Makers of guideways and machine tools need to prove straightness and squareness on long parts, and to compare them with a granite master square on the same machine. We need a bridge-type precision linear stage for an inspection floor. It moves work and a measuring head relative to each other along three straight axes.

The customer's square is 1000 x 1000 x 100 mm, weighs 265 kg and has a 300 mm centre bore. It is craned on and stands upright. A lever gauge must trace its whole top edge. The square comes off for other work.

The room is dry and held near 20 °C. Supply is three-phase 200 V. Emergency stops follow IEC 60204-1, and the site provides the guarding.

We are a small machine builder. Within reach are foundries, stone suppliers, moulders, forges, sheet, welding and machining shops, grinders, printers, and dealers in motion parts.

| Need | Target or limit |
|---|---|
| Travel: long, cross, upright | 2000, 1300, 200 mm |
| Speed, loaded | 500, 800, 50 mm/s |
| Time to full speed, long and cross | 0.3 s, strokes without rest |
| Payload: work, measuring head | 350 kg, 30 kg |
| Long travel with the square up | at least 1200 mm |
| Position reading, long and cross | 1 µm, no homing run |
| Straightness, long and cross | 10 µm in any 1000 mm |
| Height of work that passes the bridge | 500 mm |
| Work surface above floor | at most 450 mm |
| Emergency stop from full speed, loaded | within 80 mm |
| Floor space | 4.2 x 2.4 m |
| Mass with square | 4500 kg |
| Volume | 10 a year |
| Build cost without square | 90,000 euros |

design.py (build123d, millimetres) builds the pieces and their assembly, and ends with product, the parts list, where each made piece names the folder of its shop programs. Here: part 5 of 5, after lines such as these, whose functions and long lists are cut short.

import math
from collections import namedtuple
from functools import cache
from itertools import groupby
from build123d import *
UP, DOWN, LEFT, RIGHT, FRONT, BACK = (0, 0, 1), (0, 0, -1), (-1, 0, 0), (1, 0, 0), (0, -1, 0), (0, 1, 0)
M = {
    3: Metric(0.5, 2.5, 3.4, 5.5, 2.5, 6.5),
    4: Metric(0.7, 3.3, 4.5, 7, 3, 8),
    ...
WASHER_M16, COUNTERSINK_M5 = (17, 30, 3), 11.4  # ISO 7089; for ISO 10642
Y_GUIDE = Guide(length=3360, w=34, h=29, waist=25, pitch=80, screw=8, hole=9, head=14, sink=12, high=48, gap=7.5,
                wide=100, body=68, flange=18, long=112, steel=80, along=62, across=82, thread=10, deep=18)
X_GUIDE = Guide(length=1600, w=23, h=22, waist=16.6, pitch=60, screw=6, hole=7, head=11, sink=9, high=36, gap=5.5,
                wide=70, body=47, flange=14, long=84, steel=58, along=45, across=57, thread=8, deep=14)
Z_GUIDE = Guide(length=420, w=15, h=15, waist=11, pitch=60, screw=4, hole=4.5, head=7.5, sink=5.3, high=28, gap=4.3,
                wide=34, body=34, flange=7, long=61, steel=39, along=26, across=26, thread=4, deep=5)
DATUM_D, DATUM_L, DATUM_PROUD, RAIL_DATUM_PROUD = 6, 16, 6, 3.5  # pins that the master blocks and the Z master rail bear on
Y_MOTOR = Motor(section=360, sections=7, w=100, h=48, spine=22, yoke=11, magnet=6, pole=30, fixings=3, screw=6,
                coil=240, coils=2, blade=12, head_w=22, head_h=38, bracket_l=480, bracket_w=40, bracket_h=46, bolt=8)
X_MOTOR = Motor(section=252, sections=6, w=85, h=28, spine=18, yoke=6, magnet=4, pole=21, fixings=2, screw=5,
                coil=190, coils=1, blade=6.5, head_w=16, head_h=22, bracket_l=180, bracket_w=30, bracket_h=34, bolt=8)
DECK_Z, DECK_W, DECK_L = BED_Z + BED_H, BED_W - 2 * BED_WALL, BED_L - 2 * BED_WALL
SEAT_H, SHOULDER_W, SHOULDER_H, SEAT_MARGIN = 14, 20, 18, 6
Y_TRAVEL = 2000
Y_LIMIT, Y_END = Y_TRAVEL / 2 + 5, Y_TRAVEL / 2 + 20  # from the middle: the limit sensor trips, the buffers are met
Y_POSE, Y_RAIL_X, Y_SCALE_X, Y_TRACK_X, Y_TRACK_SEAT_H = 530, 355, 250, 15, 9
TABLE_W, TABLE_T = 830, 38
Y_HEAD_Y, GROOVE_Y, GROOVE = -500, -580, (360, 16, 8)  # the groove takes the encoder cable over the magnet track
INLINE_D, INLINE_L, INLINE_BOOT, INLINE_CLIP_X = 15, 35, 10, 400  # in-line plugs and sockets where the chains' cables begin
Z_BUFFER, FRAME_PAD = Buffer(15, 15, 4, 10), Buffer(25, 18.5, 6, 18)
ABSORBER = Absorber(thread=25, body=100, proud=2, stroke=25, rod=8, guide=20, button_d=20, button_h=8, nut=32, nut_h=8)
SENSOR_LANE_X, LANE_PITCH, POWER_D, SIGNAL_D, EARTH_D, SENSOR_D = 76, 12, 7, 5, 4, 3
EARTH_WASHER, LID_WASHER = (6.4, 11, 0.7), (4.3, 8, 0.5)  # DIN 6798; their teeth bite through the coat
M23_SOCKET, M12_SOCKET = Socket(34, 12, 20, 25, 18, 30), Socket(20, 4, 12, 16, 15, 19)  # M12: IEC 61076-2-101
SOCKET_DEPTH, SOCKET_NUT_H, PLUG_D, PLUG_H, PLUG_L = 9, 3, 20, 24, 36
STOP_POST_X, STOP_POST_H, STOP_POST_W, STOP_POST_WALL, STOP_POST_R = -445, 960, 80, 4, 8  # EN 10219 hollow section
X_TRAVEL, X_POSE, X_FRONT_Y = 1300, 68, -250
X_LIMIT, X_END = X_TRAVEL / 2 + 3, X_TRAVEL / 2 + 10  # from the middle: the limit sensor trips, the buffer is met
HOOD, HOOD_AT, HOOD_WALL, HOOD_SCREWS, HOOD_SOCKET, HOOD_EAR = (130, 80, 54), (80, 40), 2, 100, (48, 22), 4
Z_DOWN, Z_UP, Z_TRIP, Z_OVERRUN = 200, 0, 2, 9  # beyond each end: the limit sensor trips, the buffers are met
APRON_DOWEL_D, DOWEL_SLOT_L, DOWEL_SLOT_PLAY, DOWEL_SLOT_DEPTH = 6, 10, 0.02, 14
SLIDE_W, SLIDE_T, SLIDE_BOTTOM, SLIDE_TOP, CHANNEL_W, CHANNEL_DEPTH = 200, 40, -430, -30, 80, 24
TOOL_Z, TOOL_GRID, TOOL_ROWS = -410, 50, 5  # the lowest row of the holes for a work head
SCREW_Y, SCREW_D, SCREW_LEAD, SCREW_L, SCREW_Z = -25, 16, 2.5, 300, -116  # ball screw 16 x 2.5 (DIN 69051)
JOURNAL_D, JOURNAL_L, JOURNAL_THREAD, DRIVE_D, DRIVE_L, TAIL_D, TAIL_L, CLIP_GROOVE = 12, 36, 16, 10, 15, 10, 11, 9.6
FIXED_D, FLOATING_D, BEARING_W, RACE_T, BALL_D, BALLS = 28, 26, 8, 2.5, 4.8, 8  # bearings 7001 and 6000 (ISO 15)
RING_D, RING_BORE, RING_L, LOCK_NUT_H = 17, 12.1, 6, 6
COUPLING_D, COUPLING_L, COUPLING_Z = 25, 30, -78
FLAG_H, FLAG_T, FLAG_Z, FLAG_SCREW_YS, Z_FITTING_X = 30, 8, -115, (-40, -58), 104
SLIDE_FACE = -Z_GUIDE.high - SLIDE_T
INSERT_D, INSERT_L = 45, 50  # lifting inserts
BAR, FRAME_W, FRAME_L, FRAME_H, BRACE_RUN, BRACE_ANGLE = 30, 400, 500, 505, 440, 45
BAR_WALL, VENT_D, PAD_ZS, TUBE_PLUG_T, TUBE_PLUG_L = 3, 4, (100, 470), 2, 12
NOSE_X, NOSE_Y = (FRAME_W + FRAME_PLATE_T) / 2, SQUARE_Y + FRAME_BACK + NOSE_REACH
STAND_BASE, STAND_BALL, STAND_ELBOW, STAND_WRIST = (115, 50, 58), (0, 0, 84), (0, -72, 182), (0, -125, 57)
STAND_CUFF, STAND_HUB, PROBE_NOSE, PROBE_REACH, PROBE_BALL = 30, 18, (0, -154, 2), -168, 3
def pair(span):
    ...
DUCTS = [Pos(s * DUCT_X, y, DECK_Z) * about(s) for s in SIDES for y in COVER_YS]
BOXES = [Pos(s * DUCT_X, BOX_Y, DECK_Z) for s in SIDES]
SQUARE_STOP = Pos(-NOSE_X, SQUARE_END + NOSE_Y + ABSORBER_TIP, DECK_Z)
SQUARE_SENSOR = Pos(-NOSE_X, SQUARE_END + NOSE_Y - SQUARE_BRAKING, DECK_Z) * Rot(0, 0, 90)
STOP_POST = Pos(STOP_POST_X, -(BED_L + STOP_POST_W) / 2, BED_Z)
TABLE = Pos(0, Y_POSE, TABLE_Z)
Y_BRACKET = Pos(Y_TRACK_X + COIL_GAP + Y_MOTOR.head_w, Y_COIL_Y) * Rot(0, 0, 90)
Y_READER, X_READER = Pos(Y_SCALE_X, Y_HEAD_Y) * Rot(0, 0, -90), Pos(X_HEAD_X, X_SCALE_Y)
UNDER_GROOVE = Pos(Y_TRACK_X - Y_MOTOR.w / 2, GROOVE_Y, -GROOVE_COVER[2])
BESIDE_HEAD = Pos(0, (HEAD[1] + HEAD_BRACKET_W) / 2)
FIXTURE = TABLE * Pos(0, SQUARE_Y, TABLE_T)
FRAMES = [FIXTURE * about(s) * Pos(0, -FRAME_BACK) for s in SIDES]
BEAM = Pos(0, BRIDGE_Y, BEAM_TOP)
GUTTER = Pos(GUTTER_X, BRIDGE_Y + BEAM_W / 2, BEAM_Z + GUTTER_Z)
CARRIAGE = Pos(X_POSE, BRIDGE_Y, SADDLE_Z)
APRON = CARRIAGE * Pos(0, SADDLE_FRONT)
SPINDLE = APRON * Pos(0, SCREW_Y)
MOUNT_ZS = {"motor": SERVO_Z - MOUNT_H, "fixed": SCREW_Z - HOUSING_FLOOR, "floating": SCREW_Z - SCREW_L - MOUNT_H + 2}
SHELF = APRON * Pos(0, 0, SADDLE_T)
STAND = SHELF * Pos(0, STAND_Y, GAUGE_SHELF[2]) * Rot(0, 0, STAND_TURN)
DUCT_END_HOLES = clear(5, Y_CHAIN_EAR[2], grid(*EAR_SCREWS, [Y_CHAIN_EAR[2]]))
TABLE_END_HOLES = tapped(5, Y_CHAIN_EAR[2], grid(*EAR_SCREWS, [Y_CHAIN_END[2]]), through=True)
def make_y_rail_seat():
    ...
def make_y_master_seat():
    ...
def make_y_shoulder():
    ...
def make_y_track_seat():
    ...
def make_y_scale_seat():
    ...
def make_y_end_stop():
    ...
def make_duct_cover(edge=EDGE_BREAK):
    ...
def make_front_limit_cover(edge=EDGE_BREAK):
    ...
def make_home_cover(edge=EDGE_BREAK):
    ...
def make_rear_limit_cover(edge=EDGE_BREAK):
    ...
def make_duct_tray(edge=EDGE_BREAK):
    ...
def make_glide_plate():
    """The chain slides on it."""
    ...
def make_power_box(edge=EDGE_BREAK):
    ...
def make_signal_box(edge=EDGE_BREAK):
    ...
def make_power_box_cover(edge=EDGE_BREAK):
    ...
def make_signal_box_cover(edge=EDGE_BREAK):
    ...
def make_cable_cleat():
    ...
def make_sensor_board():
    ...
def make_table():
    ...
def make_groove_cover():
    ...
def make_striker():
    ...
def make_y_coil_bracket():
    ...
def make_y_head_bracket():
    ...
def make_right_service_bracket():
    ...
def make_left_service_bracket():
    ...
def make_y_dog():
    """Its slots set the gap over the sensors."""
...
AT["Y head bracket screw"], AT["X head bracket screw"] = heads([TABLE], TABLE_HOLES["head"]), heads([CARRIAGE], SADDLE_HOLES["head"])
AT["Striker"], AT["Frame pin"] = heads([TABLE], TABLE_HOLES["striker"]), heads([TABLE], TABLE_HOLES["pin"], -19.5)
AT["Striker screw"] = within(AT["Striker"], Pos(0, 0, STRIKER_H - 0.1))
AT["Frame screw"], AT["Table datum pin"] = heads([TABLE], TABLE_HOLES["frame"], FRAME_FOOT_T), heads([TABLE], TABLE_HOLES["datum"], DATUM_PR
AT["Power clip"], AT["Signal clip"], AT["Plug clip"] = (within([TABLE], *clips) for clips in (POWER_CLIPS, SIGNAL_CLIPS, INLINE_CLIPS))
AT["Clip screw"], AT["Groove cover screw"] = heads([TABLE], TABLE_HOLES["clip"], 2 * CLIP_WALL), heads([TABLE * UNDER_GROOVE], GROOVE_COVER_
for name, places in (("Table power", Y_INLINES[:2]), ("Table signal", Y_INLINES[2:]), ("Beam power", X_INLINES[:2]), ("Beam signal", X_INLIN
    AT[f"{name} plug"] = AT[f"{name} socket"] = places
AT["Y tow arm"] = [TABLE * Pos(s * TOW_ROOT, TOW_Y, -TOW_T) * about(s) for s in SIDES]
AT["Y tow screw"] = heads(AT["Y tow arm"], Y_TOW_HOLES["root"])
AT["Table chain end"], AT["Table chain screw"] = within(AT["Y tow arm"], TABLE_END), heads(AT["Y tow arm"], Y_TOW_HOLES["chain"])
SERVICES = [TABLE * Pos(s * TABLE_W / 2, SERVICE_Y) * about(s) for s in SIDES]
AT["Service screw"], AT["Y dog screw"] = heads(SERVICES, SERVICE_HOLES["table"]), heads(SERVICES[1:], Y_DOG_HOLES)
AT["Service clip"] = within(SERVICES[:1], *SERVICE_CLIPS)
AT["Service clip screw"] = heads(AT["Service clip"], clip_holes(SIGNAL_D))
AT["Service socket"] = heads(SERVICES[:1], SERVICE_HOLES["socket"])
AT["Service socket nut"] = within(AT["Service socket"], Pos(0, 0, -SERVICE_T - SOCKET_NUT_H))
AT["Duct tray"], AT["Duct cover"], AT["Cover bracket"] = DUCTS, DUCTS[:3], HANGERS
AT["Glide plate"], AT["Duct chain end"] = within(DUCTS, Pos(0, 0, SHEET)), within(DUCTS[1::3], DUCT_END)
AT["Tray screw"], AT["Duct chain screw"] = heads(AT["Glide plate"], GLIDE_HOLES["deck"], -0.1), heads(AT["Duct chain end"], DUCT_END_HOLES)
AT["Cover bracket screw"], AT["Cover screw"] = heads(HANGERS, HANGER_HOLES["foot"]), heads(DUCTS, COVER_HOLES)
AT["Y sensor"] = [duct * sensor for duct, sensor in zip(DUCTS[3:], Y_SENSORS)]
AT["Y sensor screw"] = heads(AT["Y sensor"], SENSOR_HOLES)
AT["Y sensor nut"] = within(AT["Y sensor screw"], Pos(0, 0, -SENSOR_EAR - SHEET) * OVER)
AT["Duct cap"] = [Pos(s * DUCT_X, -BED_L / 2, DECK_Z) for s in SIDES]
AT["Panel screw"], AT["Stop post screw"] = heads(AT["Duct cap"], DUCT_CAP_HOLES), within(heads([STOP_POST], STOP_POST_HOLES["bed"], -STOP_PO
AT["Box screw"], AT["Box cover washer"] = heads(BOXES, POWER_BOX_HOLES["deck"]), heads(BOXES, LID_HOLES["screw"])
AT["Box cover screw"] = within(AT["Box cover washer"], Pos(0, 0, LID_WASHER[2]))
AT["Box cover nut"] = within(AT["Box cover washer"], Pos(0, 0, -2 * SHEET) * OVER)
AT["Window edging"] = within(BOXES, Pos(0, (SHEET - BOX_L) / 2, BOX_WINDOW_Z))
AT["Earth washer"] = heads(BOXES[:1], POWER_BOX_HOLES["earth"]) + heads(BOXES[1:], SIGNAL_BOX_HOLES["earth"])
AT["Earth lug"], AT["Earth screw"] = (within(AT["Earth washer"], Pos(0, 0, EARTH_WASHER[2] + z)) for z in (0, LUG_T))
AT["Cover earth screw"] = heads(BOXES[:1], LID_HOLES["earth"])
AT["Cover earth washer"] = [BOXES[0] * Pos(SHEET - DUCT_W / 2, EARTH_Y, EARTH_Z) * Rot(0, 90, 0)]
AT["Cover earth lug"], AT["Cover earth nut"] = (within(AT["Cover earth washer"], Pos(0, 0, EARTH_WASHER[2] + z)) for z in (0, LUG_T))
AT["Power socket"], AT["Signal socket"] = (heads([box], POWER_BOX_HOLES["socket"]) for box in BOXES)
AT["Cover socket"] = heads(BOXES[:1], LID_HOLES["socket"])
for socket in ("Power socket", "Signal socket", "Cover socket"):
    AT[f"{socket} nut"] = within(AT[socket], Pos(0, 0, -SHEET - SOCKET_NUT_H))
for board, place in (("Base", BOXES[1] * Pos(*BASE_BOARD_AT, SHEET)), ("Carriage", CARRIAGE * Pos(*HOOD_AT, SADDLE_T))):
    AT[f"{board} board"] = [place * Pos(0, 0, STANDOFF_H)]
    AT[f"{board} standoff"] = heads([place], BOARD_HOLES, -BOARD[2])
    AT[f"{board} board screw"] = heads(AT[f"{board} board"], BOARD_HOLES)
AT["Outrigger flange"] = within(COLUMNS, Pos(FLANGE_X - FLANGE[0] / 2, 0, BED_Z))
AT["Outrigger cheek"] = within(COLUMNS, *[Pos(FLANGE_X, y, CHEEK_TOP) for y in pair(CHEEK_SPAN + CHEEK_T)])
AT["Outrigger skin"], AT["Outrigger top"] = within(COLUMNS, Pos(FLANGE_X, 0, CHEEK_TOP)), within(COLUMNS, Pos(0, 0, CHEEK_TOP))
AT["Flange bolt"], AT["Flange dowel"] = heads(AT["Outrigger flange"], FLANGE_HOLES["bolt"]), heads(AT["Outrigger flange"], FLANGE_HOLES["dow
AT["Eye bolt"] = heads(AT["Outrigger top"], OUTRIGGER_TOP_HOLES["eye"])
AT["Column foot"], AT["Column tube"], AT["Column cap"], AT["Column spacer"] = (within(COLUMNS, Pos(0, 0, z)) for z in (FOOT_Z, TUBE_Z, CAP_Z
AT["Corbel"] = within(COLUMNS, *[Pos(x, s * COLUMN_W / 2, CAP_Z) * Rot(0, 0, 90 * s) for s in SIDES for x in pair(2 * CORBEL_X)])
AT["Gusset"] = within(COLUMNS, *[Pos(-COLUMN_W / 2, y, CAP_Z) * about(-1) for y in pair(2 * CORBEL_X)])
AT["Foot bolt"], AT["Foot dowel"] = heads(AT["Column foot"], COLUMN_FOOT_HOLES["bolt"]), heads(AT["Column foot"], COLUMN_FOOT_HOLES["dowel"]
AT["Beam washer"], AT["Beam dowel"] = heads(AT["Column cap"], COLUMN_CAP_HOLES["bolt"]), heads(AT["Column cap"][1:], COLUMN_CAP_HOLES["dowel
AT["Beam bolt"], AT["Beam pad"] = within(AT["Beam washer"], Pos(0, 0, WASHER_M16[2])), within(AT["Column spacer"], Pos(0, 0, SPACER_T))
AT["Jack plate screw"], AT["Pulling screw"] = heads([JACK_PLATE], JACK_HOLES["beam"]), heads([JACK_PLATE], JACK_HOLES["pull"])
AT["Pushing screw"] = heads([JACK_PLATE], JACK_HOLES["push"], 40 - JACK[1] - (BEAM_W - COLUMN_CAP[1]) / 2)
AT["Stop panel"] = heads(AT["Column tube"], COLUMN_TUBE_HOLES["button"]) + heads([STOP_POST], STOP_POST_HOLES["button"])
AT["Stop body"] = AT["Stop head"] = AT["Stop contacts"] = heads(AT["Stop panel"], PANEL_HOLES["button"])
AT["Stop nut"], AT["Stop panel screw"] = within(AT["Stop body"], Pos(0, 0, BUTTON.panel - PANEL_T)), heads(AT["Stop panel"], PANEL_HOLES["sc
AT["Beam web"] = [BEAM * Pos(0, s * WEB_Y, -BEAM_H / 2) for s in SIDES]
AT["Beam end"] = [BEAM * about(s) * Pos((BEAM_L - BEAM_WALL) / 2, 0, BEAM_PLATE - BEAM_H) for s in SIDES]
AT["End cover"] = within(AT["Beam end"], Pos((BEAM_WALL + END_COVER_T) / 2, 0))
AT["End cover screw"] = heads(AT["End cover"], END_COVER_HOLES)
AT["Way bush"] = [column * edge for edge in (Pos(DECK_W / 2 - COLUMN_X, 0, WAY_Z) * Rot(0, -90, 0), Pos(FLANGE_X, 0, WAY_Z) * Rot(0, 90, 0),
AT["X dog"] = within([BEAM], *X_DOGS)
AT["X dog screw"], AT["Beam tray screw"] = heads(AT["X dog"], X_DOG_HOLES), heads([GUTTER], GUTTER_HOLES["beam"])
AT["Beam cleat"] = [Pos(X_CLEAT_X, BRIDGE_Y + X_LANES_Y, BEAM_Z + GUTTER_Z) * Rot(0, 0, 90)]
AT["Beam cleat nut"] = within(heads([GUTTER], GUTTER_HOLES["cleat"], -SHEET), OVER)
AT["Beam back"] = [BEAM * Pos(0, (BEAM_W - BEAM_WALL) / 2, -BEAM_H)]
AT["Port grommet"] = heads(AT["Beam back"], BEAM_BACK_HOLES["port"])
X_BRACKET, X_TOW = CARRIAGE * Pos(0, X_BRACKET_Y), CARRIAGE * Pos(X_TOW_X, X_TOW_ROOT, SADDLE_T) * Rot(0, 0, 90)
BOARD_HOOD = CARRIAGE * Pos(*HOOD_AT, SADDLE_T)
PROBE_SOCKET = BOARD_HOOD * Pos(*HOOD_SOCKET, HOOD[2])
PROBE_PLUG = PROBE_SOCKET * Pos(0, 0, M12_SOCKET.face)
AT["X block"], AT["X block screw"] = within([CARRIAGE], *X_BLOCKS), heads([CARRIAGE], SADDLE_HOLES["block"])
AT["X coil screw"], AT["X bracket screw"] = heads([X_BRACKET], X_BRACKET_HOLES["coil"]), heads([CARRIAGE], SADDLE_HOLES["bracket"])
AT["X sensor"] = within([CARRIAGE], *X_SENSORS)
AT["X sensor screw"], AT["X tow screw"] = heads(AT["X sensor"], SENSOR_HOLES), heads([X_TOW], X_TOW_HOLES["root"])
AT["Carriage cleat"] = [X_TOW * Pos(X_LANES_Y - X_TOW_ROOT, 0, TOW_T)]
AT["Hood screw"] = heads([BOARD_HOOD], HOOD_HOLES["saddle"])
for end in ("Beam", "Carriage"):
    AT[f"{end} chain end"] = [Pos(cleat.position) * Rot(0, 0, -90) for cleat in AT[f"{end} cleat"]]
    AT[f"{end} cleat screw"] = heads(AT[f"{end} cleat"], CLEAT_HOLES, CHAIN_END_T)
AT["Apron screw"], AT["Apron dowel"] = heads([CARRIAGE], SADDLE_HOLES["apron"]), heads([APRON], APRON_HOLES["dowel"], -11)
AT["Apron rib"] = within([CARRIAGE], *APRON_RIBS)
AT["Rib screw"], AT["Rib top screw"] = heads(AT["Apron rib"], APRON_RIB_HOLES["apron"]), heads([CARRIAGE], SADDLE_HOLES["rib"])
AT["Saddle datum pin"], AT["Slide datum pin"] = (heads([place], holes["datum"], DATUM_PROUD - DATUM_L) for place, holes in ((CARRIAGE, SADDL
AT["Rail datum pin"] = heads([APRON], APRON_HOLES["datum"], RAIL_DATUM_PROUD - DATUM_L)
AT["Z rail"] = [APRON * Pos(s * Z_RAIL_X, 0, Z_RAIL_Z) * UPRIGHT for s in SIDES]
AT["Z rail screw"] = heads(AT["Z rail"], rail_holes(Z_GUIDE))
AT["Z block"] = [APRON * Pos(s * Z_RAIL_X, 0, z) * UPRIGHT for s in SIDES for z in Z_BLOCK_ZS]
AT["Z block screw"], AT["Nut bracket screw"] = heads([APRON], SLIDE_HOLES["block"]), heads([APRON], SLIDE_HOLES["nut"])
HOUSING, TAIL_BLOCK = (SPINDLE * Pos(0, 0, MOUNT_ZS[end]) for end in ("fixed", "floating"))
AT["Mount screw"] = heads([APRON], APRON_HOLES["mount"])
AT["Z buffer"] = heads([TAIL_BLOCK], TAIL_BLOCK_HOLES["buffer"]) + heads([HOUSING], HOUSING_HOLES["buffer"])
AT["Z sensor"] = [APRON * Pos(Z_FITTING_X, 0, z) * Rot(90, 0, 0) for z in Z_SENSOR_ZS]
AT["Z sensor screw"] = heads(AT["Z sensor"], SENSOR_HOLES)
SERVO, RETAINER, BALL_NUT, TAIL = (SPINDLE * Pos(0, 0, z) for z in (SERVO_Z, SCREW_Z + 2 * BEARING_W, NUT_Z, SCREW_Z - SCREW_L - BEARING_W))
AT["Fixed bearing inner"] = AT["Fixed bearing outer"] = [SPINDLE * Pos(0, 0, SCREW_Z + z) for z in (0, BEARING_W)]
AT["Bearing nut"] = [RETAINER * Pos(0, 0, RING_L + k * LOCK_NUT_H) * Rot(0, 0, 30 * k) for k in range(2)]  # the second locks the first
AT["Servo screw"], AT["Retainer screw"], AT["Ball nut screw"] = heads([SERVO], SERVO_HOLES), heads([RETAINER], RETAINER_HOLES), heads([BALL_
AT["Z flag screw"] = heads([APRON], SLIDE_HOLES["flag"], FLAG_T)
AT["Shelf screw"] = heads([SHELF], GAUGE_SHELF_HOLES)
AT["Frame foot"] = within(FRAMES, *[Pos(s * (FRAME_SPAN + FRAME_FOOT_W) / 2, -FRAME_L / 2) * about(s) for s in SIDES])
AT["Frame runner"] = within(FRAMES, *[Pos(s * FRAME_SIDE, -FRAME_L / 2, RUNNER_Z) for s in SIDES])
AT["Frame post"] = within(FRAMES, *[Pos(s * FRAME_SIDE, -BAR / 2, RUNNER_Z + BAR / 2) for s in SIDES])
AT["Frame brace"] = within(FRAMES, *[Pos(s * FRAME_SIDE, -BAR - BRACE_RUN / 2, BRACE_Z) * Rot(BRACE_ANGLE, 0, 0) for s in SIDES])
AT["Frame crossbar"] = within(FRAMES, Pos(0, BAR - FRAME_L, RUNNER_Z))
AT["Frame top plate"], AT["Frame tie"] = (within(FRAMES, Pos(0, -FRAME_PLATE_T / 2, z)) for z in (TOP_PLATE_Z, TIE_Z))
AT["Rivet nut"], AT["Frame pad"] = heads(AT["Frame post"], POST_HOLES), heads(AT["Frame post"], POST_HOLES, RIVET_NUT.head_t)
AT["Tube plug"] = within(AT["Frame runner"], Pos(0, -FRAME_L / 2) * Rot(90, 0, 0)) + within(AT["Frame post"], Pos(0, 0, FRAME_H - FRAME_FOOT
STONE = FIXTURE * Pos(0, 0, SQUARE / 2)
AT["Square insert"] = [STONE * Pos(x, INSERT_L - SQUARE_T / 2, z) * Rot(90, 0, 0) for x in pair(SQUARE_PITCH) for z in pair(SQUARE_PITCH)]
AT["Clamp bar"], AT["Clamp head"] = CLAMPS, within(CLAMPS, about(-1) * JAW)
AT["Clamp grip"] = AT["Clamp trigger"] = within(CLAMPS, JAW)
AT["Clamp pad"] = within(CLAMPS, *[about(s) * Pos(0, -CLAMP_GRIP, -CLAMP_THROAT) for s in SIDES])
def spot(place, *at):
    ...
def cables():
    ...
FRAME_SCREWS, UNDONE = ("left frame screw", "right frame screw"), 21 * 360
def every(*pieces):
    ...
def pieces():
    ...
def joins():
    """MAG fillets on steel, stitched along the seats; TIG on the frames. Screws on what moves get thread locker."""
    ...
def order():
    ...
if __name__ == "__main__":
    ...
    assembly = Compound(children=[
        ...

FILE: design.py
        X_TOW * make_x_tow_arm(),  # X tow arm-1
        Y_SEATS[0] * make_y_rail_seat(),  # Y rail seat-1
        Y_SEATS[1] * make_y_master_seat(),  # Y master seat-1
        Y_SEATS[1] * Pos(0, Y_GUIDE.w / 2) * make_y_shoulder(),  # Y shoulder-1
        Y_TRACK * Pos(0, Y_MOTOR.w / 2, -Y_TRACK_SEAT_H) * make_y_track_seat(),  # Y track seat-1
        Pos(Y_SCALE_X, Y_HEAD_Y, DECK_Z) * ALONG_BED * make_y_scale_seat(),  # Y scale seat-1
        X_SEATS[0] * make_x_rail_seat(),  # X rail seat-1
        X_SEATS[1] * make_x_master_seat(),  # X master seat-1
        X_SEATS[1] * Pos(0, X_GUIDE.w / 2) * make_x_shoulder(),  # X shoulder-1
        X_TRACK * Pos(0, X_MOTOR.w / 2, -SEAT_H) * make_x_track_seat(),  # X track seat-1
        BEAM * X_READER * make_x_scale_seat(),  # X scale seat-1
        *copies(make_column_spacer(), AT["Column spacer"]),  # Column spacer
        SHELF * make_gauge_shelf(),  # Gauge shelf-1
        RETAINER * make_bearing_retainer(),  # Bearing retainer-1
        APRON * Pos(SLIDE_W / 2, 0, FLAG_Z) * make_z_flag(),  # Z flag-1
        *copies(make_x_dog(), AT["X dog"]),  # X dog
        SERVICES[1] * make_y_dog(),  # Y dog-1
        *copies(make_push_plate(), AT["Y push plate"]),  # Y push plate
        *copies(make_push_plate(), AT["X push plate"]),  # X push plate
        *copies(make_push_screw(), AT["Y push screw"]),  # Y push screw
        *copies(make_push_screw(), AT["X push screw"]),  # X push screw
        *copies(make_duct_cover(), AT["Duct cover"]),  # Duct cover
        DUCTS[3] * make_front_limit_cover(),  # Front limit cover-1
        DUCTS[4] * make_home_cover(),  # Home cover-1
        DUCTS[5] * make_rear_limit_cover(),  # Rear limit cover-1
        *copies(make_duct_tray(), AT["Duct tray"]),  # Duct tray
        *copies(make_glide_plate(), AT["Glide plate"]),  # Glide plate
        BOXES[0] * make_power_box(),  # Power box-1
        BOXES[1] * make_signal_box(),  # Signal box-1
        BOXES[0] * make_power_box_cover(),  # Power box cover-1
        BOXES[1] * make_signal_box_cover(),  # Signal box cover-1
        GUTTER * make_beam_tray(),  # Beam tray-1
        SERVICES[0] * make_right_service_bracket(),  # Right service bracket-1
        SERVICES[1] * make_left_service_bracket(),  # Left service bracket-1
        *copies(make_striker(), AT["Striker"]),  # Striker
        RETAINER * make_spacer_ring(),  # Spacer ring-1
        TABLE * make_table(),  # Table-1
        TABLE * UNDER_GROOVE * make_groove_cover(),  # Groove cover-1
        *copies(make_y_end_stop(), AT["Y end stop"]),  # Y end stop
        *copies(make_x_end_stop(), AT["X end stop"]),  # X end stop
        SQUARE_STOP * make_x_end_stop(),  # Square end stop-1
        CARRIAGE * make_saddle(),  # Saddle-1
        APRON * make_apron(),  # Apron-1
        *copies(make_apron_rib(), AT["Apron rib"]),  # Apron rib
        APRON * make_z_slide(),  # Z slide-1
        SPINDLE * Pos(0, 0, MOUNT_ZS["motor"]) * make_motor_mount(),  # Motor mount-1
        HOUSING * make_bearing_housing(),  # Bearing housing-1
        TAIL_BLOCK * make_tail_block(),  # Tail block-1
        BALL_NUT * make_nut_bracket(),  # Nut bracket-1
        TABLE * Y_BRACKET * make_y_coil_bracket(),  # Y coil bracket-1
        X_BRACKET * make_x_coil_bracket(),  # X coil bracket-1
        READERS["Y"] * BESIDE_HEAD * make_y_head_bracket(),  # Y head bracket-1
        READERS["X"] * BESIDE_HEAD * make_x_head_bracket(),  # X head bracket-1
        *copies(make_frame_foot(), AT["Frame foot"]),  # Frame foot
        *copies(make_frame_top_plate(), AT["Frame top plate"]),  # Frame top plate
        *copies(make_frame_tie(), AT["Frame tie"]),  # Frame tie
        FRAMES[1] * Pos(NOSE_X, 0) * make_frame_nose(),  # Frame nose-1
        *copies(make_frame_runner(), AT["Frame runner"]),  # Frame runner
        *copies(make_frame_post(), AT["Frame post"]),  # Frame post
        *copies(make_frame_brace(), AT["Frame brace"]),  # Frame brace
        *copies(make_frame_crossbar(), AT["Frame crossbar"]),  # Frame crossbar
        *copies(make_cable_cleat(), AT["Beam cleat"]),  # Beam cleat
        *copies(make_cable_cleat(), AT["Carriage cleat"]),  # Carriage cleat
        *copies(make_sensor_board(), AT["Base board"]),  # Base board
        *copies(make_sensor_board(), AT["Carriage board"]),  # Carriage board
        BOARD_HOOD * make_board_hood(),  # Board hood-1
        *copies(make_clinch_nut(4), AT["Box cover nut"]),  # Box cover nut
        *copies(make_clinch_nut(3), AT["Y sensor nut"]),  # Y sensor nut
        *copies(make_ring(*EARTH_WASHER), AT["Earth washer"]),  # Earth washer
        *copies(make_ring(*EARTH_WASHER), AT["Cover earth washer"]),  # Cover earth washer
        *copies(make_ring(*LID_WASHER), AT["Box cover washer"]),  # Box cover washer
        *copies(make_earth_lug(), AT["Earth lug"]),  # Earth lug
        *copies(make_earth_lug(), AT["Cover earth lug"]),  # Cover earth lug
        *copies(make_cable_clip(POWER_D), AT["Power clip"]),  # Power clip
        *copies(make_cable_clip(SIGNAL_D), AT["Signal clip"]),  # Signal clip
        *copies(make_cable_clip(SIGNAL_D), AT["Service clip"]),  # Service clip
        *copies(make_cable_clip(INLINE_D), AT["Plug clip"]),  # Plug clip
        *copies(make_inline_plug(), AT["Table power plug"]),  # Table power plug
        *copies(make_inline_socket(), AT["Table power socket"]),  # Table power socket
        *copies(make_inline_plug(), AT["Table signal plug"]),  # Table signal plug
        *copies(make_inline_socket(), AT["Table signal socket"]),  # Table signal socket
        *copies(make_inline_plug(), AT["Beam power plug"]),  # Beam power plug
        *copies(make_inline_socket(), AT["Beam power socket"]),  # Beam power socket
        *copies(make_inline_plug(), AT["Beam signal plug"]),  # Beam signal plug
        *copies(make_inline_socket(), AT["Beam signal socket"]),  # Beam signal socket
        *copies(make_y_chain_end(TABLE_END_HOLES), AT["Table chain end"]),  # Table chain end
        *copies(make_y_chain_end(DUCT_END_HOLES), AT["Duct chain end"]),  # Duct chain end
        *copies(make_chain_end(), AT["Beam chain end"]),  # Beam chain end
        *copies(make_chain_end(), AT["Carriage chain end"]),  # Carriage chain end
        *copies(make_window_edging(), AT["Window edging"]),  # Window edging
        *copies(make_tube_plug(BAR, BAR_WALL), AT["Tube plug"]),  # Tube plug
        STOP_POST * Pos(0, 0, STOP_POST_H) * make_tube_plug(STOP_POST_W, STOP_POST_WALL, STOP_POST_R),  # Stop post plug-1
        *copies(make_rivet_nut(), AT["Rivet nut"]),  # Rivet nut
        *copies(make_buffer(FRAME_PAD), AT["Frame pad"]),  # Frame pad
        *copies(make_port_grommet(), AT["Port grommet"]),  # Port grommet

        *copies(make_way_bush(), AT["Way bush"]),  # Way bush
        *copies(make_levelling_foot(), AT["Levelling foot"]),  # Levelling foot
        *copies(make_eye_bolt(), AT["Eye bolt"]),  # Eye bolt
        *copies(make_sensor(), AT["Y sensor"]),  # Y sensor
        *copies(make_sensor(), AT["X sensor"]),  # X sensor
        *copies(make_sensor(), AT["Z sensor"]),  # Z sensor
        SQUARE_SENSOR * make_sensor(),  # Square sensor-1
        *copies(make_absorber(), AT["Y buffer"]),  # Y buffer
        *copies(make_absorber_rod(), AT["Y buffer rod"]),  # Y buffer rod
        *copies(make_nut(ABSORBER.thread, ABSORBER.nut, ABSORBER.nut_h), AT["Y buffer nut"]),  # Y buffer nut
        *copies(make_absorber(), AT["X buffer"]),  # X buffer
        *copies(make_absorber_rod(), AT["X buffer rod"]),  # X buffer rod
        *copies(make_nut(ABSORBER.thread, ABSORBER.nut, ABSORBER.nut_h), AT["X buffer nut"]),  # X buffer nut
        *copies(make_absorber(), AT["Square buffer"]),  # Square buffer
        *copies(make_absorber_rod(), AT["Square buffer rod"]),  # Square buffer rod
        *copies(make_nut(ABSORBER.thread, ABSORBER.nut, ABSORBER.nut_h), AT["Square buffer nut"]),  # Square buffer nut
        *copies(make_buffer(Z_BUFFER), AT["Z buffer"]),  # Z buffer
        *copies(make_nut(M23_SOCKET.thread, M23_SOCKET.nut, SOCKET_NUT_H), AT["Power socket nut"]),  # Power socket nut
        *copies(make_nut(M23_SOCKET.thread, M23_SOCKET.nut, SOCKET_NUT_H), AT["Signal socket nut"]),  # Signal socket nut
        *copies(make_nut(M23_SOCKET.thread, M23_SOCKET.nut, SOCKET_NUT_H), AT["Cover socket nut"]),  # Cover socket nut
        *copies(make_nut(M12_SOCKET.thread, M12_SOCKET.nut, SOCKET_NUT_H), AT["Service socket nut"]),  # Service socket nut
        PROBE_SOCKET * Pos(0, 0, -HOOD_WALL - SOCKET_NUT_H) * make_nut(M12_SOCKET.thread, M12_SOCKET.nut, SOCKET_NUT_H),  # Probe socket nut-1
        *copies(make_socket(M12_SOCKET), AT["Service socket"]),  # Service socket
        PROBE_SOCKET * make_socket(M12_SOCKET),  # Probe socket-1
        PROBE_PLUG * make_probe_plug(),  # Probe plug-1
        *copies(make_standoff(), AT["Base standoff"]),  # Base standoff
        *copies(make_standoff(), AT["Carriage standoff"]),  # Carriage standoff
        TAIL * make_circlip(),  # Circlip-1
        SPINDLE * Pos(0, 0, COUPLING_Z) * make_coupling(),  # Coupling-1
        *copies(make_socket(M23_SOCKET), AT["Power socket"]),  # Power socket
        *copies(make_socket(M23_SOCKET), AT["Signal socket"]),  # Signal socket
        *copies(make_socket(M23_SOCKET), AT["Cover socket"]),  # Cover socket
        *copies(make_rail(Y_GUIDE), AT["Y rail"]),  # Y rail
        *copies(make_block(Y_GUIDE), AT["Y block"]),  # Y block
        *copies(make_rail(X_GUIDE), AT["X rail"]),  # X rail
        *copies(make_block(X_GUIDE), AT["X block"]),  # X block
        *copies(make_rail(Z_GUIDE), AT["Z rail"]),  # Z rail
        *copies(make_block(Z_GUIDE), AT["Z block"]),  # Z block
        *copies(make_magnet_track(Y_MOTOR), AT["Y magnet track"]),  # Y magnet track
        *copies(make_coil(Y_MOTOR), AT["Y coil"]),  # Y coil
        Pos(Y_SCALE_X, Y_HEAD_Y, DECK_Z + SEAT_H) * ALONG_BED * make_scale(Y_TRAVEL),  # Y scale-1
        *copies(make_read_head(), AT["Y read head"]),  # Y read head
        *copies(make_magnet_track(X_MOTOR), AT["X magnet track"]),  # X magnet track
        X_TRACK * Pos(X_POSE, 0) * make_coil(X_MOTOR),  # X coil-1
        BEAM * X_READER * Pos(0, 0, SEAT_H) * make_scale(X_TRAVEL),  # X scale-1
        *copies(make_read_head(), AT["X read head"]),  # X read head
        *copies(make_stop_body(), AT["Stop body"]),  # Stop body
        *copies(make_stop_head(), AT["Stop head"]),  # Stop head
        *copies(make_stop_nut(), AT["Stop nut"]),  # Stop nut
        *copies(make_stop_contacts(), AT["Stop contacts"]),  # Stop contacts
        SPINDLE * Pos(0, 0, SCREW_Z) * make_ball_screw(),  # Ball screw-1
        BALL_NUT * make_ball_nut(),  # Ball nut-1
        *copies(make_inner_ring(JOURNAL_D, FIXED_D), AT["Fixed bearing inner"]),  # Fixed bearing inner
        *copies(make_outer_ring(JOURNAL_D, FIXED_D), AT["Fixed bearing outer"]),  # Fixed bearing outer
        TAIL * make_inner_ring(TAIL_D, FLOATING_D),  # Tail bearing inner-1
        TAIL * make_outer_ring(TAIL_D, FLOATING_D),  # Tail bearing outer-1
        SERVO * make_servo(),  # Servo motor-1
        SERVO * make_servo_rotor(),  # Servo rotor-1
        STONE * make_master_square(),  # Master square-1
        *copies(make_ring(16, INSERT_D, INSERT_L), AT["Square insert"]),  # Square insert
        *copies(make_clamp_bar(), AT["Clamp bar"]),  # Clamp bar
        *copies(make_clamp_head(), AT["Clamp head"]),  # Clamp head
        *copies(make_clamp_grip(), AT["Clamp grip"]),  # Clamp grip
        *copies(make_clamp_trigger(), AT["Clamp trigger"]),  # Clamp trigger
        *copies(make_clamp_pad(), AT["Clamp pad"]),  # Clamp pad
        STAND * make_stand_base(),  # Stand base-1
        STAND * Pos(STAND_BASE[0] / 2, 0, STAND_BASE[2] / 2) * Rot(0, 90, 0) * make_stand_switch(),  # Stand switch-1
        STAND * make_stand_swivel(),  # Stand swivel-1
        STAND * make_stand_arm(),  # Stand arm-1
        STAND * Pos(STAND_HUB, *STAND_ELBOW[1:]) * Rot(0, 90, 0) * make_stand_knob(),  # Stand knob-1
        STAND * make_probe(),  # Probe-1
        *copies(make_cap_screw(16, 45), AT["Flange bolt"]),  # Flange bolt
        *copies(make_cap_screw(16, 65), AT["Beam bolt"]),  # Beam bolt
        *copies(make_ring(*WASHER_M16), AT["Beam washer"]),  # Beam washer
        *copies(make_cap_screw(16, 50), AT["Foot bolt"]),  # Foot bolt
        *copies(make_cap_screw(10, 40), AT["Y block screw"]),  # Y block screw
        *copies(make_cap_screw(10, 35), AT["Y stop screw"]),  # Y stop screw
        *copies(make_cap_screw(10, 50), AT["Pulling screw"]),  # Pulling screw
        *copies(make_cap_screw(10, 40), AT["Pushing screw"]),  # Pushing screw
        *copies(make_cap_screw(10, 30), AT["Jack plate screw"]),  # Jack plate screw
        *copies(make_cap_screw(10, 30), AT["Frame screw"]),  # Frame screw
        *copies(make_cap_screw(10, 20), AT["Stop post screw"]),  # Stop post screw
        *copies(make_cap_screw(8, 45), AT["Y bracket screw"]),  # Y bracket screw
        *copies(make_cap_screw(8, 50), AT["X stop screw"]),  # X stop screw
        *copies(make_cap_screw(8, 50), AT["Square stop screw"]),  # Square stop screw
        *copies(make_cap_screw(8, 30), AT["Y rail screw"]),  # Y rail screw
        *copies(make_cap_screw(8, 30), AT["Apron screw"]),  # Apron screw
        *copies(make_cap_screw(8, 30), AT["Rib top screw"]),  # Rib top screw
        *copies(make_cap_screw(8, 30), AT["X bracket screw"]),  # X bracket screw
        *copies(make_cap_screw(8, 25), AT["X block screw"]),  # X block screw
        *copies(make_cap_screw(6, 50), AT["Y track screw"]),  # Y track screw
        *copies(make_cap_screw(6, 50), AT["Y coil screw"]),  # Y coil screw
        *copies(make_cap_screw(6, 50), AT["Rib screw"]),  # Rib screw
        *copies(make_cap_screw(6, 25), AT["X rail screw"]),  # X rail screw
        *copies(make_cap_screw(6, 20), AT["Nut bracket screw"]),  # Nut bracket screw
        *copies(make_cap_screw(6, 20), AT["Y tow screw"]),  # Y tow screw
        *copies(make_cap_screw(6, 20), AT["X tow screw"]),  # X tow screw
        *copies(make_cap_screw(6, 30), AT["Shelf screw"]),  # Shelf screw
        *copies(make_countersunk_screw(5, 16), AT["Striker screw"]),  # Striker screw
        *copies(make_countersunk_screw(5, 16), AT["Tray screw"]),  # Tray screw
        *copies(make_cap_screw(5, 40), AT["X coil screw"]),  # X coil screw
        *copies(make_cap_screw(5, 40), AT["X dog screw"]),  # X dog screw
        *copies(make_cap_screw(5, 35), AT["X track screw"]),  # X track screw
        *copies(make_cap_screw(6, 30), AT["Mount screw"]),  # Mount screw
        *copies(make_cap_screw(5, 20), AT["Ball nut screw"]),  # Ball nut screw
        *copies(make_cap_screw(5, 25), AT["Duct chain screw"]),  # Duct chain screw
        *copies(make_cap_screw(4, 45), AT["Y head bracket screw"]),  # Y head bracket screw
        *copies(make_cap_screw(4, 40), AT["Z block screw"]),  # Z block screw
        *copies(make_cap_screw(4, 30), AT["X head bracket screw"]),  # X head bracket screw
        *copies(make_cap_screw(4, 20), AT["Z rail screw"]),  # Z rail screw
        *copies(make_cap_screw(4, 16), AT["Retainer screw"]),  # Retainer screw
        *copies(make_cap_screw(4, 16), AT["Z flag screw"]),  # Z flag screw
        *copies(make_cap_screw(4, 12), AT["Servo screw"]),  # Servo screw
        *copies(make_cap_screw(4, 12), AT["Hood screw"]),  # Hood screw
        *copies(make_cap_screw(3, 20), AT["Y head screw"]),  # Y head screw
        *copies(make_cap_screw(3, 20), AT["X head screw"]),  # X head screw
        *copies(make_cap_screw(3, 10), AT["X sensor screw"]),  # X sensor screw
        *copies(make_cap_screw(3, 10), AT["Z sensor screw"]),  # Z sensor screw
        *copies(make_cap_screw(3, 10), AT["Square sensor screw"]),  # Square sensor screw
        *copies(make_cap_screw(3, 8), AT["Y sensor screw"]),  # Y sensor screw
        *copies(make_cap_screw(3, 6), AT["Base board screw"]),  # Base board screw
        *copies(make_cap_screw(3, 6), AT["Carriage board screw"]),  # Carriage board screw
        *copies(make_button_screw(6, 16), AT["Service screw"]),  # Service screw
        *copies(make_button_screw(6, 16), AT["Y dog screw"]),  # Y dog screw
        *copies(make_button_screw(6, 16), AT["Cover earth screw"]),  # Cover earth screw
        *copies(make_button_screw(6, 12), AT["Cover bracket screw"]),  # Cover bracket screw
        *copies(make_button_screw(6, 12), AT["Panel screw"]),  # Panel screw
        *copies(make_button_screw(6, 12), AT["Beam tray screw"]),  # Beam tray screw
        *copies(make_button_screw(6, 12), AT["Earth screw"]),  # Earth screw
        *copies(make_button_screw(5, 20), AT["Beam cleat screw"]),  # Beam cleat screw
        *copies(make_button_screw(5, 20), AT["Carriage cleat screw"]),  # Carriage cleat screw
        *copies(make_button_screw(5, 16), AT["Table chain screw"]),  # Table chain screw
        *copies(make_button_screw(5, 10), AT["End cover screw"]),  # End cover screw
        *copies(make_button_screw(5, 10), AT["Stop panel screw"]),  # Stop panel screw
        *copies(make_button_screw(5, 10), AT["Box screw"]),  # Box screw
        *copies(make_button_screw(5, 8), AT["Cover screw"]),  # Cover screw
        *copies(make_button_screw(4, 8), AT["Box cover screw"]),  # Box cover screw
        *copies(make_button_screw(4, 8), AT["Service clip screw"]),  # Service clip screw
        *copies(make_button_screw(4, 8), AT["Groove cover screw"]),  # Groove cover screw
        *copies(make_button_screw(4, 12), AT["Clip screw"]),  # Clip screw
        *copies(make_nut(6, 10, 5.2), AT["Cover earth nut"]),  # Cover earth nut
        *copies(make_dowel(12, 45), AT["Flange dowel"]),  # Flange dowel
        *copies(make_dowel(12, 60), AT["Beam dowel"]),  # Beam dowel
        *copies(make_dowel(12, 45), AT["Foot dowel"]),  # Foot dowel
        *copies(make_dowel(8, 30), AT["Frame pin"]),  # Frame pin
        *copies(make_dowel(APRON_DOWEL_D, 24), AT["Apron dowel"]),  # Apron dowel
        *copies(make_dowel(DATUM_D, DATUM_L), AT["Table datum pin"]),  # Table datum pin
        *copies(make_dowel(DATUM_D, DATUM_L), AT["Saddle datum pin"]),  # Saddle datum pin
        *copies(make_dowel(DATUM_D, DATUM_L), AT["Slide datum pin"]),  # Slide datum pin
        *copies(make_dowel(DATUM_D, DATUM_L), AT["Rail datum pin"]),  # Rail datum pin
        *copies(make_nut(20, 30, 18), AT["Foot nut"]),  # Foot nut
        *copies(make_nut(JOURNAL_D, 18, LOCK_NUT_H), AT["Bearing nut"]),  # Bearing nut
        *copies(make_nut(5, 8, 4.7), AT["Beam cleat nut"]),  # Beam cleat nut
    ])

    product = {
        "name": "Bridge-type precision linear stage with master square",
        "yearly": 10,
        "pieces": pieces(),
        "bodies": {
            "frame": ["Bed deck-1"],
            "table": every("Table", "Y block", "Y block screw", "Y coil", "Y coil bracket", "Y coil screw", "Y bracket screw", "Y head bracket", "Y read head",
                           "Y head screw", "Y head bracket screw", "Striker", "Frame pin", "Y tow arm", "Y tow screw", "Table datum pin", "Groove cover", "Groove cover screw",
                           "Right service bracket", "Left service bracket", "Service screw", "Service socket", "Service socket nut", "Y dog", "Y dog screw",
                           "Striker screw", "Power clip", "Signal clip", "Clip screw", "Service clip", "Service clip screw", "Table chain end", "Table chain screw",
                           "Plug clip", "Table power plug", "Table power socket", "Table signal plug", "Table signal socket"),
            "carriage": every("Saddle", "X block", "X block screw", "X coil", "X coil bracket", "X coil screw", "X bracket screw", "X head bracket", "X read head",
                              "X head screw", "X head bracket screw", "X sensor", "X sensor screw", "X tow arm", "X tow screw", "Carriage cleat", "Carriage cleat screw",
                              "Carriage chain end", "Carriage board", "Carriage standoff", "Carriage board screw",
                              "Board hood", "Hood screw", "Probe socket", "Probe socket nut", "Probe plug", "Apron rib", "Rib screw", "Rib top screw",
                              "Apron", "Apron screw", "Apron dowel", "Z rail", "Z rail screw", "Z buffer", "Z sensor", "Z sensor screw", "Motor mount", "Bearing housing",
                              "Tail block", "Mount screw", "Bearing retainer", "Retainer screw", "Fixed bearing outer", "Tail bearing outer", "Servo motor", "Servo screw",
                              "Saddle datum pin", "Rail datum pin", "Gauge shelf", "Shelf screw", "Stand base", "Stand switch", "Stand swivel", "Stand arm", "Stand knob", "Probe"),
            "spindle": every("Ball screw", "Fixed bearing inner", "Tail bearing inner", "Spacer ring", "Bearing nut", "Circlip", "Coupling", "Servo rotor"),
            "slide": every("Z slide", "Z block", "Z block screw", "Nut bracket", "Nut bracket screw", "Ball nut", "Ball nut screw", "Z flag", "Z flag screw", "Slide datum pin"),
            "square": every("Master square", "Square insert", "Frame foot", "Frame runner", "Frame post", "Frame brace", "Frame crossbar", "Frame top plate",
                            "Frame tie", "Frame nose", "Rivet nut", "Tube plug", "Frame pad", "Clamp bar", "Clamp head", "Clamp grip", "Clamp trigger", "Clamp pad"),
            **{name: [screw] for name, screw in zip(FRAME_SCREWS, every("Frame screw"))},
        },
        "joins": joins(),
        # Ranges run from buffer to buffer; the rated travels lie inside the limit sensors.
        "joints": [
            {"name": "Y", "type": "slide", "on": "frame", "moves": "table", "at": TABLE.position, "axis": BACK, "range": [y - Y_POSE for y in pair(2 * Y_END)]},
            {"name": "X", "type": "slide", "on": "frame", "moves": "carriage", "at": CARRIAGE.position, "axis": RIGHT, "range": [x - X_POSE for x in pair(2 * X_END)]},
            {"name": "Z", "type": "slide", "on": "carriage", "moves": "slide", "at": BALL_NUT.position, "axis": UP, "range": [-Z_DOWN - Z_OVERRUN, Z_UP + Z_OVERRUN]},
            {"name": "Z screw", "type": "hinge", "on": "carriage", "moves": "spindle", "at": RETAINER.position, "axis": UP},
            # Two screws hold the rear frame, and through the clamps the square. They are undone, and all is craned off, before the table runs under the beam.
            *[{"name": name, "type": "screw", "on": "table", "moves": name, "at": screw.position, "axis": UP, "pitch": M[10].pitch, "range": [0, UNDONE], "comes_out": True}
              for name, screw in zip(FRAME_SCREWS, AT["Frame screw"])],
            {"name": "lift square", "type": "slide", "on": "table", "moves": "square", "at": FIXTURE.position, "axis": UP, "range": [0, 1400], "loose": True,
             "after": {"Y": -Y_TRAVEL / 2} | dict.fromkeys(FRAME_SCREWS, UNDONE)},
        ],
        "stops": [
            {"joint": "Y", "at": Y_END - Y_POSE, "between": ["Striker-1", "Y buffer rod-1"]},
            {"joint": "Y", "at": -Y_END - Y_POSE, "between": ["Striker-3", "Y buffer rod-3"]},
            {"joint": "X", "at": X_END - X_POSE, "between": ["X coil bracket-1", "X buffer rod-1"]},
            {"joint": "X", "at": -X_END - X_POSE, "between": ["X coil bracket-1", "X buffer rod-2"]},
            {"joint": "Z", "at": -Z_DOWN - Z_OVERRUN, "between": ["Ball nut-1", "Z buffer-1"]},
            {"joint": "Z", "at": Z_UP + Z_OVERRUN, "between": ["Nut bracket-1", "Z buffer-3"]},
        ],
        "couples": [{"follows": "Z screw", "drive": "Z", "ratio": -360 / SCREW_LEAD, "between": ["Ball screw-1", "Ball nut-1"], "unit": True}],
        # The magnet tracks are passive; only the coils have leads. The Z drive is set to 500 N of the 1080 that motor and screw can give.
        "drives": [
            {"joint": "Y", "by": ["Y magnet track-5", "Y coil-1"], "rated": 500, "peak": 1200, "speed": 500},
            {"joint": "X", "by": ["X magnet track-4", "X coil-1"], "rated": 150, "peak": 450, "speed": 800},
            {"joint": "Z", "by": ["Servo motor-1", "Servo rotor-1"], "rated": 500, "peak": 1500, "speed": 50, "brake": True},
        ],
        "tools": [{"on": "Z slide-1", "at": spot(APRON, 0, SLIDE_FACE, TOOL_Z), "payload_kg": 30}, {"on": "Table-1", "at": spot(TABLE, 0, 0, TABLE_T), "payload_kg": 350}],
        # Isolator, breaker, fuses, drives, safety relay and supplies stand in a cabinet of their own; its cables plug into the M23 sockets.
        # 200 V three-phase from three servo drives, each cable with its earth core and thermistor pair:
        #   Y coils, 3.5 A each and 8.4 A peak, power sockets 1 and 2; Z servo, 1.6 A and 4.8 A, socket 3; X coil, 2.4 A and 7.2 A, socket 4.
        # 24 V, 0.3 A from the Z drive's brake output: the Z brake, by a pair in the Z servo's cable.
        # 5 V, 0.2 A from each drive's feedback input: Y read head, Z encoder and X read head, signal sockets 1 to 3. All are absolute; no axis runs to find home.
        # 24 V, 1 A from the controller, signal socket 4: the base board (Y limits, square sensor, home) and the carriage board (X and Z limits, probe).
        #   Limits and square sensor go to the drives' overtravel inputs, which brake at peak thrust and bar that direction.
        # Three stop buttons: two normally closed channels, in series on the base board, through signal socket 4 to the safety relay,
        #   which takes the site's guard door or light curtain too. Stop category 1 (IEC 60204-1): the drives brake at peak thrust,
        #   fully loaded Y in 0.2 s and 50 mm, X in 0.13 s and 54 mm; after 0.5 s the relay takes their torque off and drops the Z brake.
        #   Both boards are alike; the stop sockets of the one on the carriage stay empty.
        # If the supply or a drive fails, normally closed relays short the X and Y coils, which brakes them; the absorbers take what is left.
        # 24 V, 2 A for fixtures: from the socket in the power box's cover to the two on the table's right bracket.
        # Earth: bed and power box cover by studs of their own; table and carriage by the motors' earth cores, through faces masked from anodising.
        # The motor cables bend at nine diameters in the table's chains, and at thirteen in the carriage's.
        # Plugs on the boards, links between the sockets' earth pins and ties along the fixed runs are not drawn
        "cables": cables(),
        "order": order(),
        "show": [
            {"move": {"X": -450}, "seconds": 0.9},
            {"move": {"X": 400}, "seconds": 1.5},
            {"move": {"Y": -1000, "X": 0, "Z": -90}, "seconds": 2.4},
            {"move": {"Z": -170, "X": -300}, "seconds": 1.8},
        ],
        "carries": [{"on": ["Table-1"], "newtons": 3500}],
        "spec": {"grams": 4000000, "size": [2060, 3650, None]},
    }
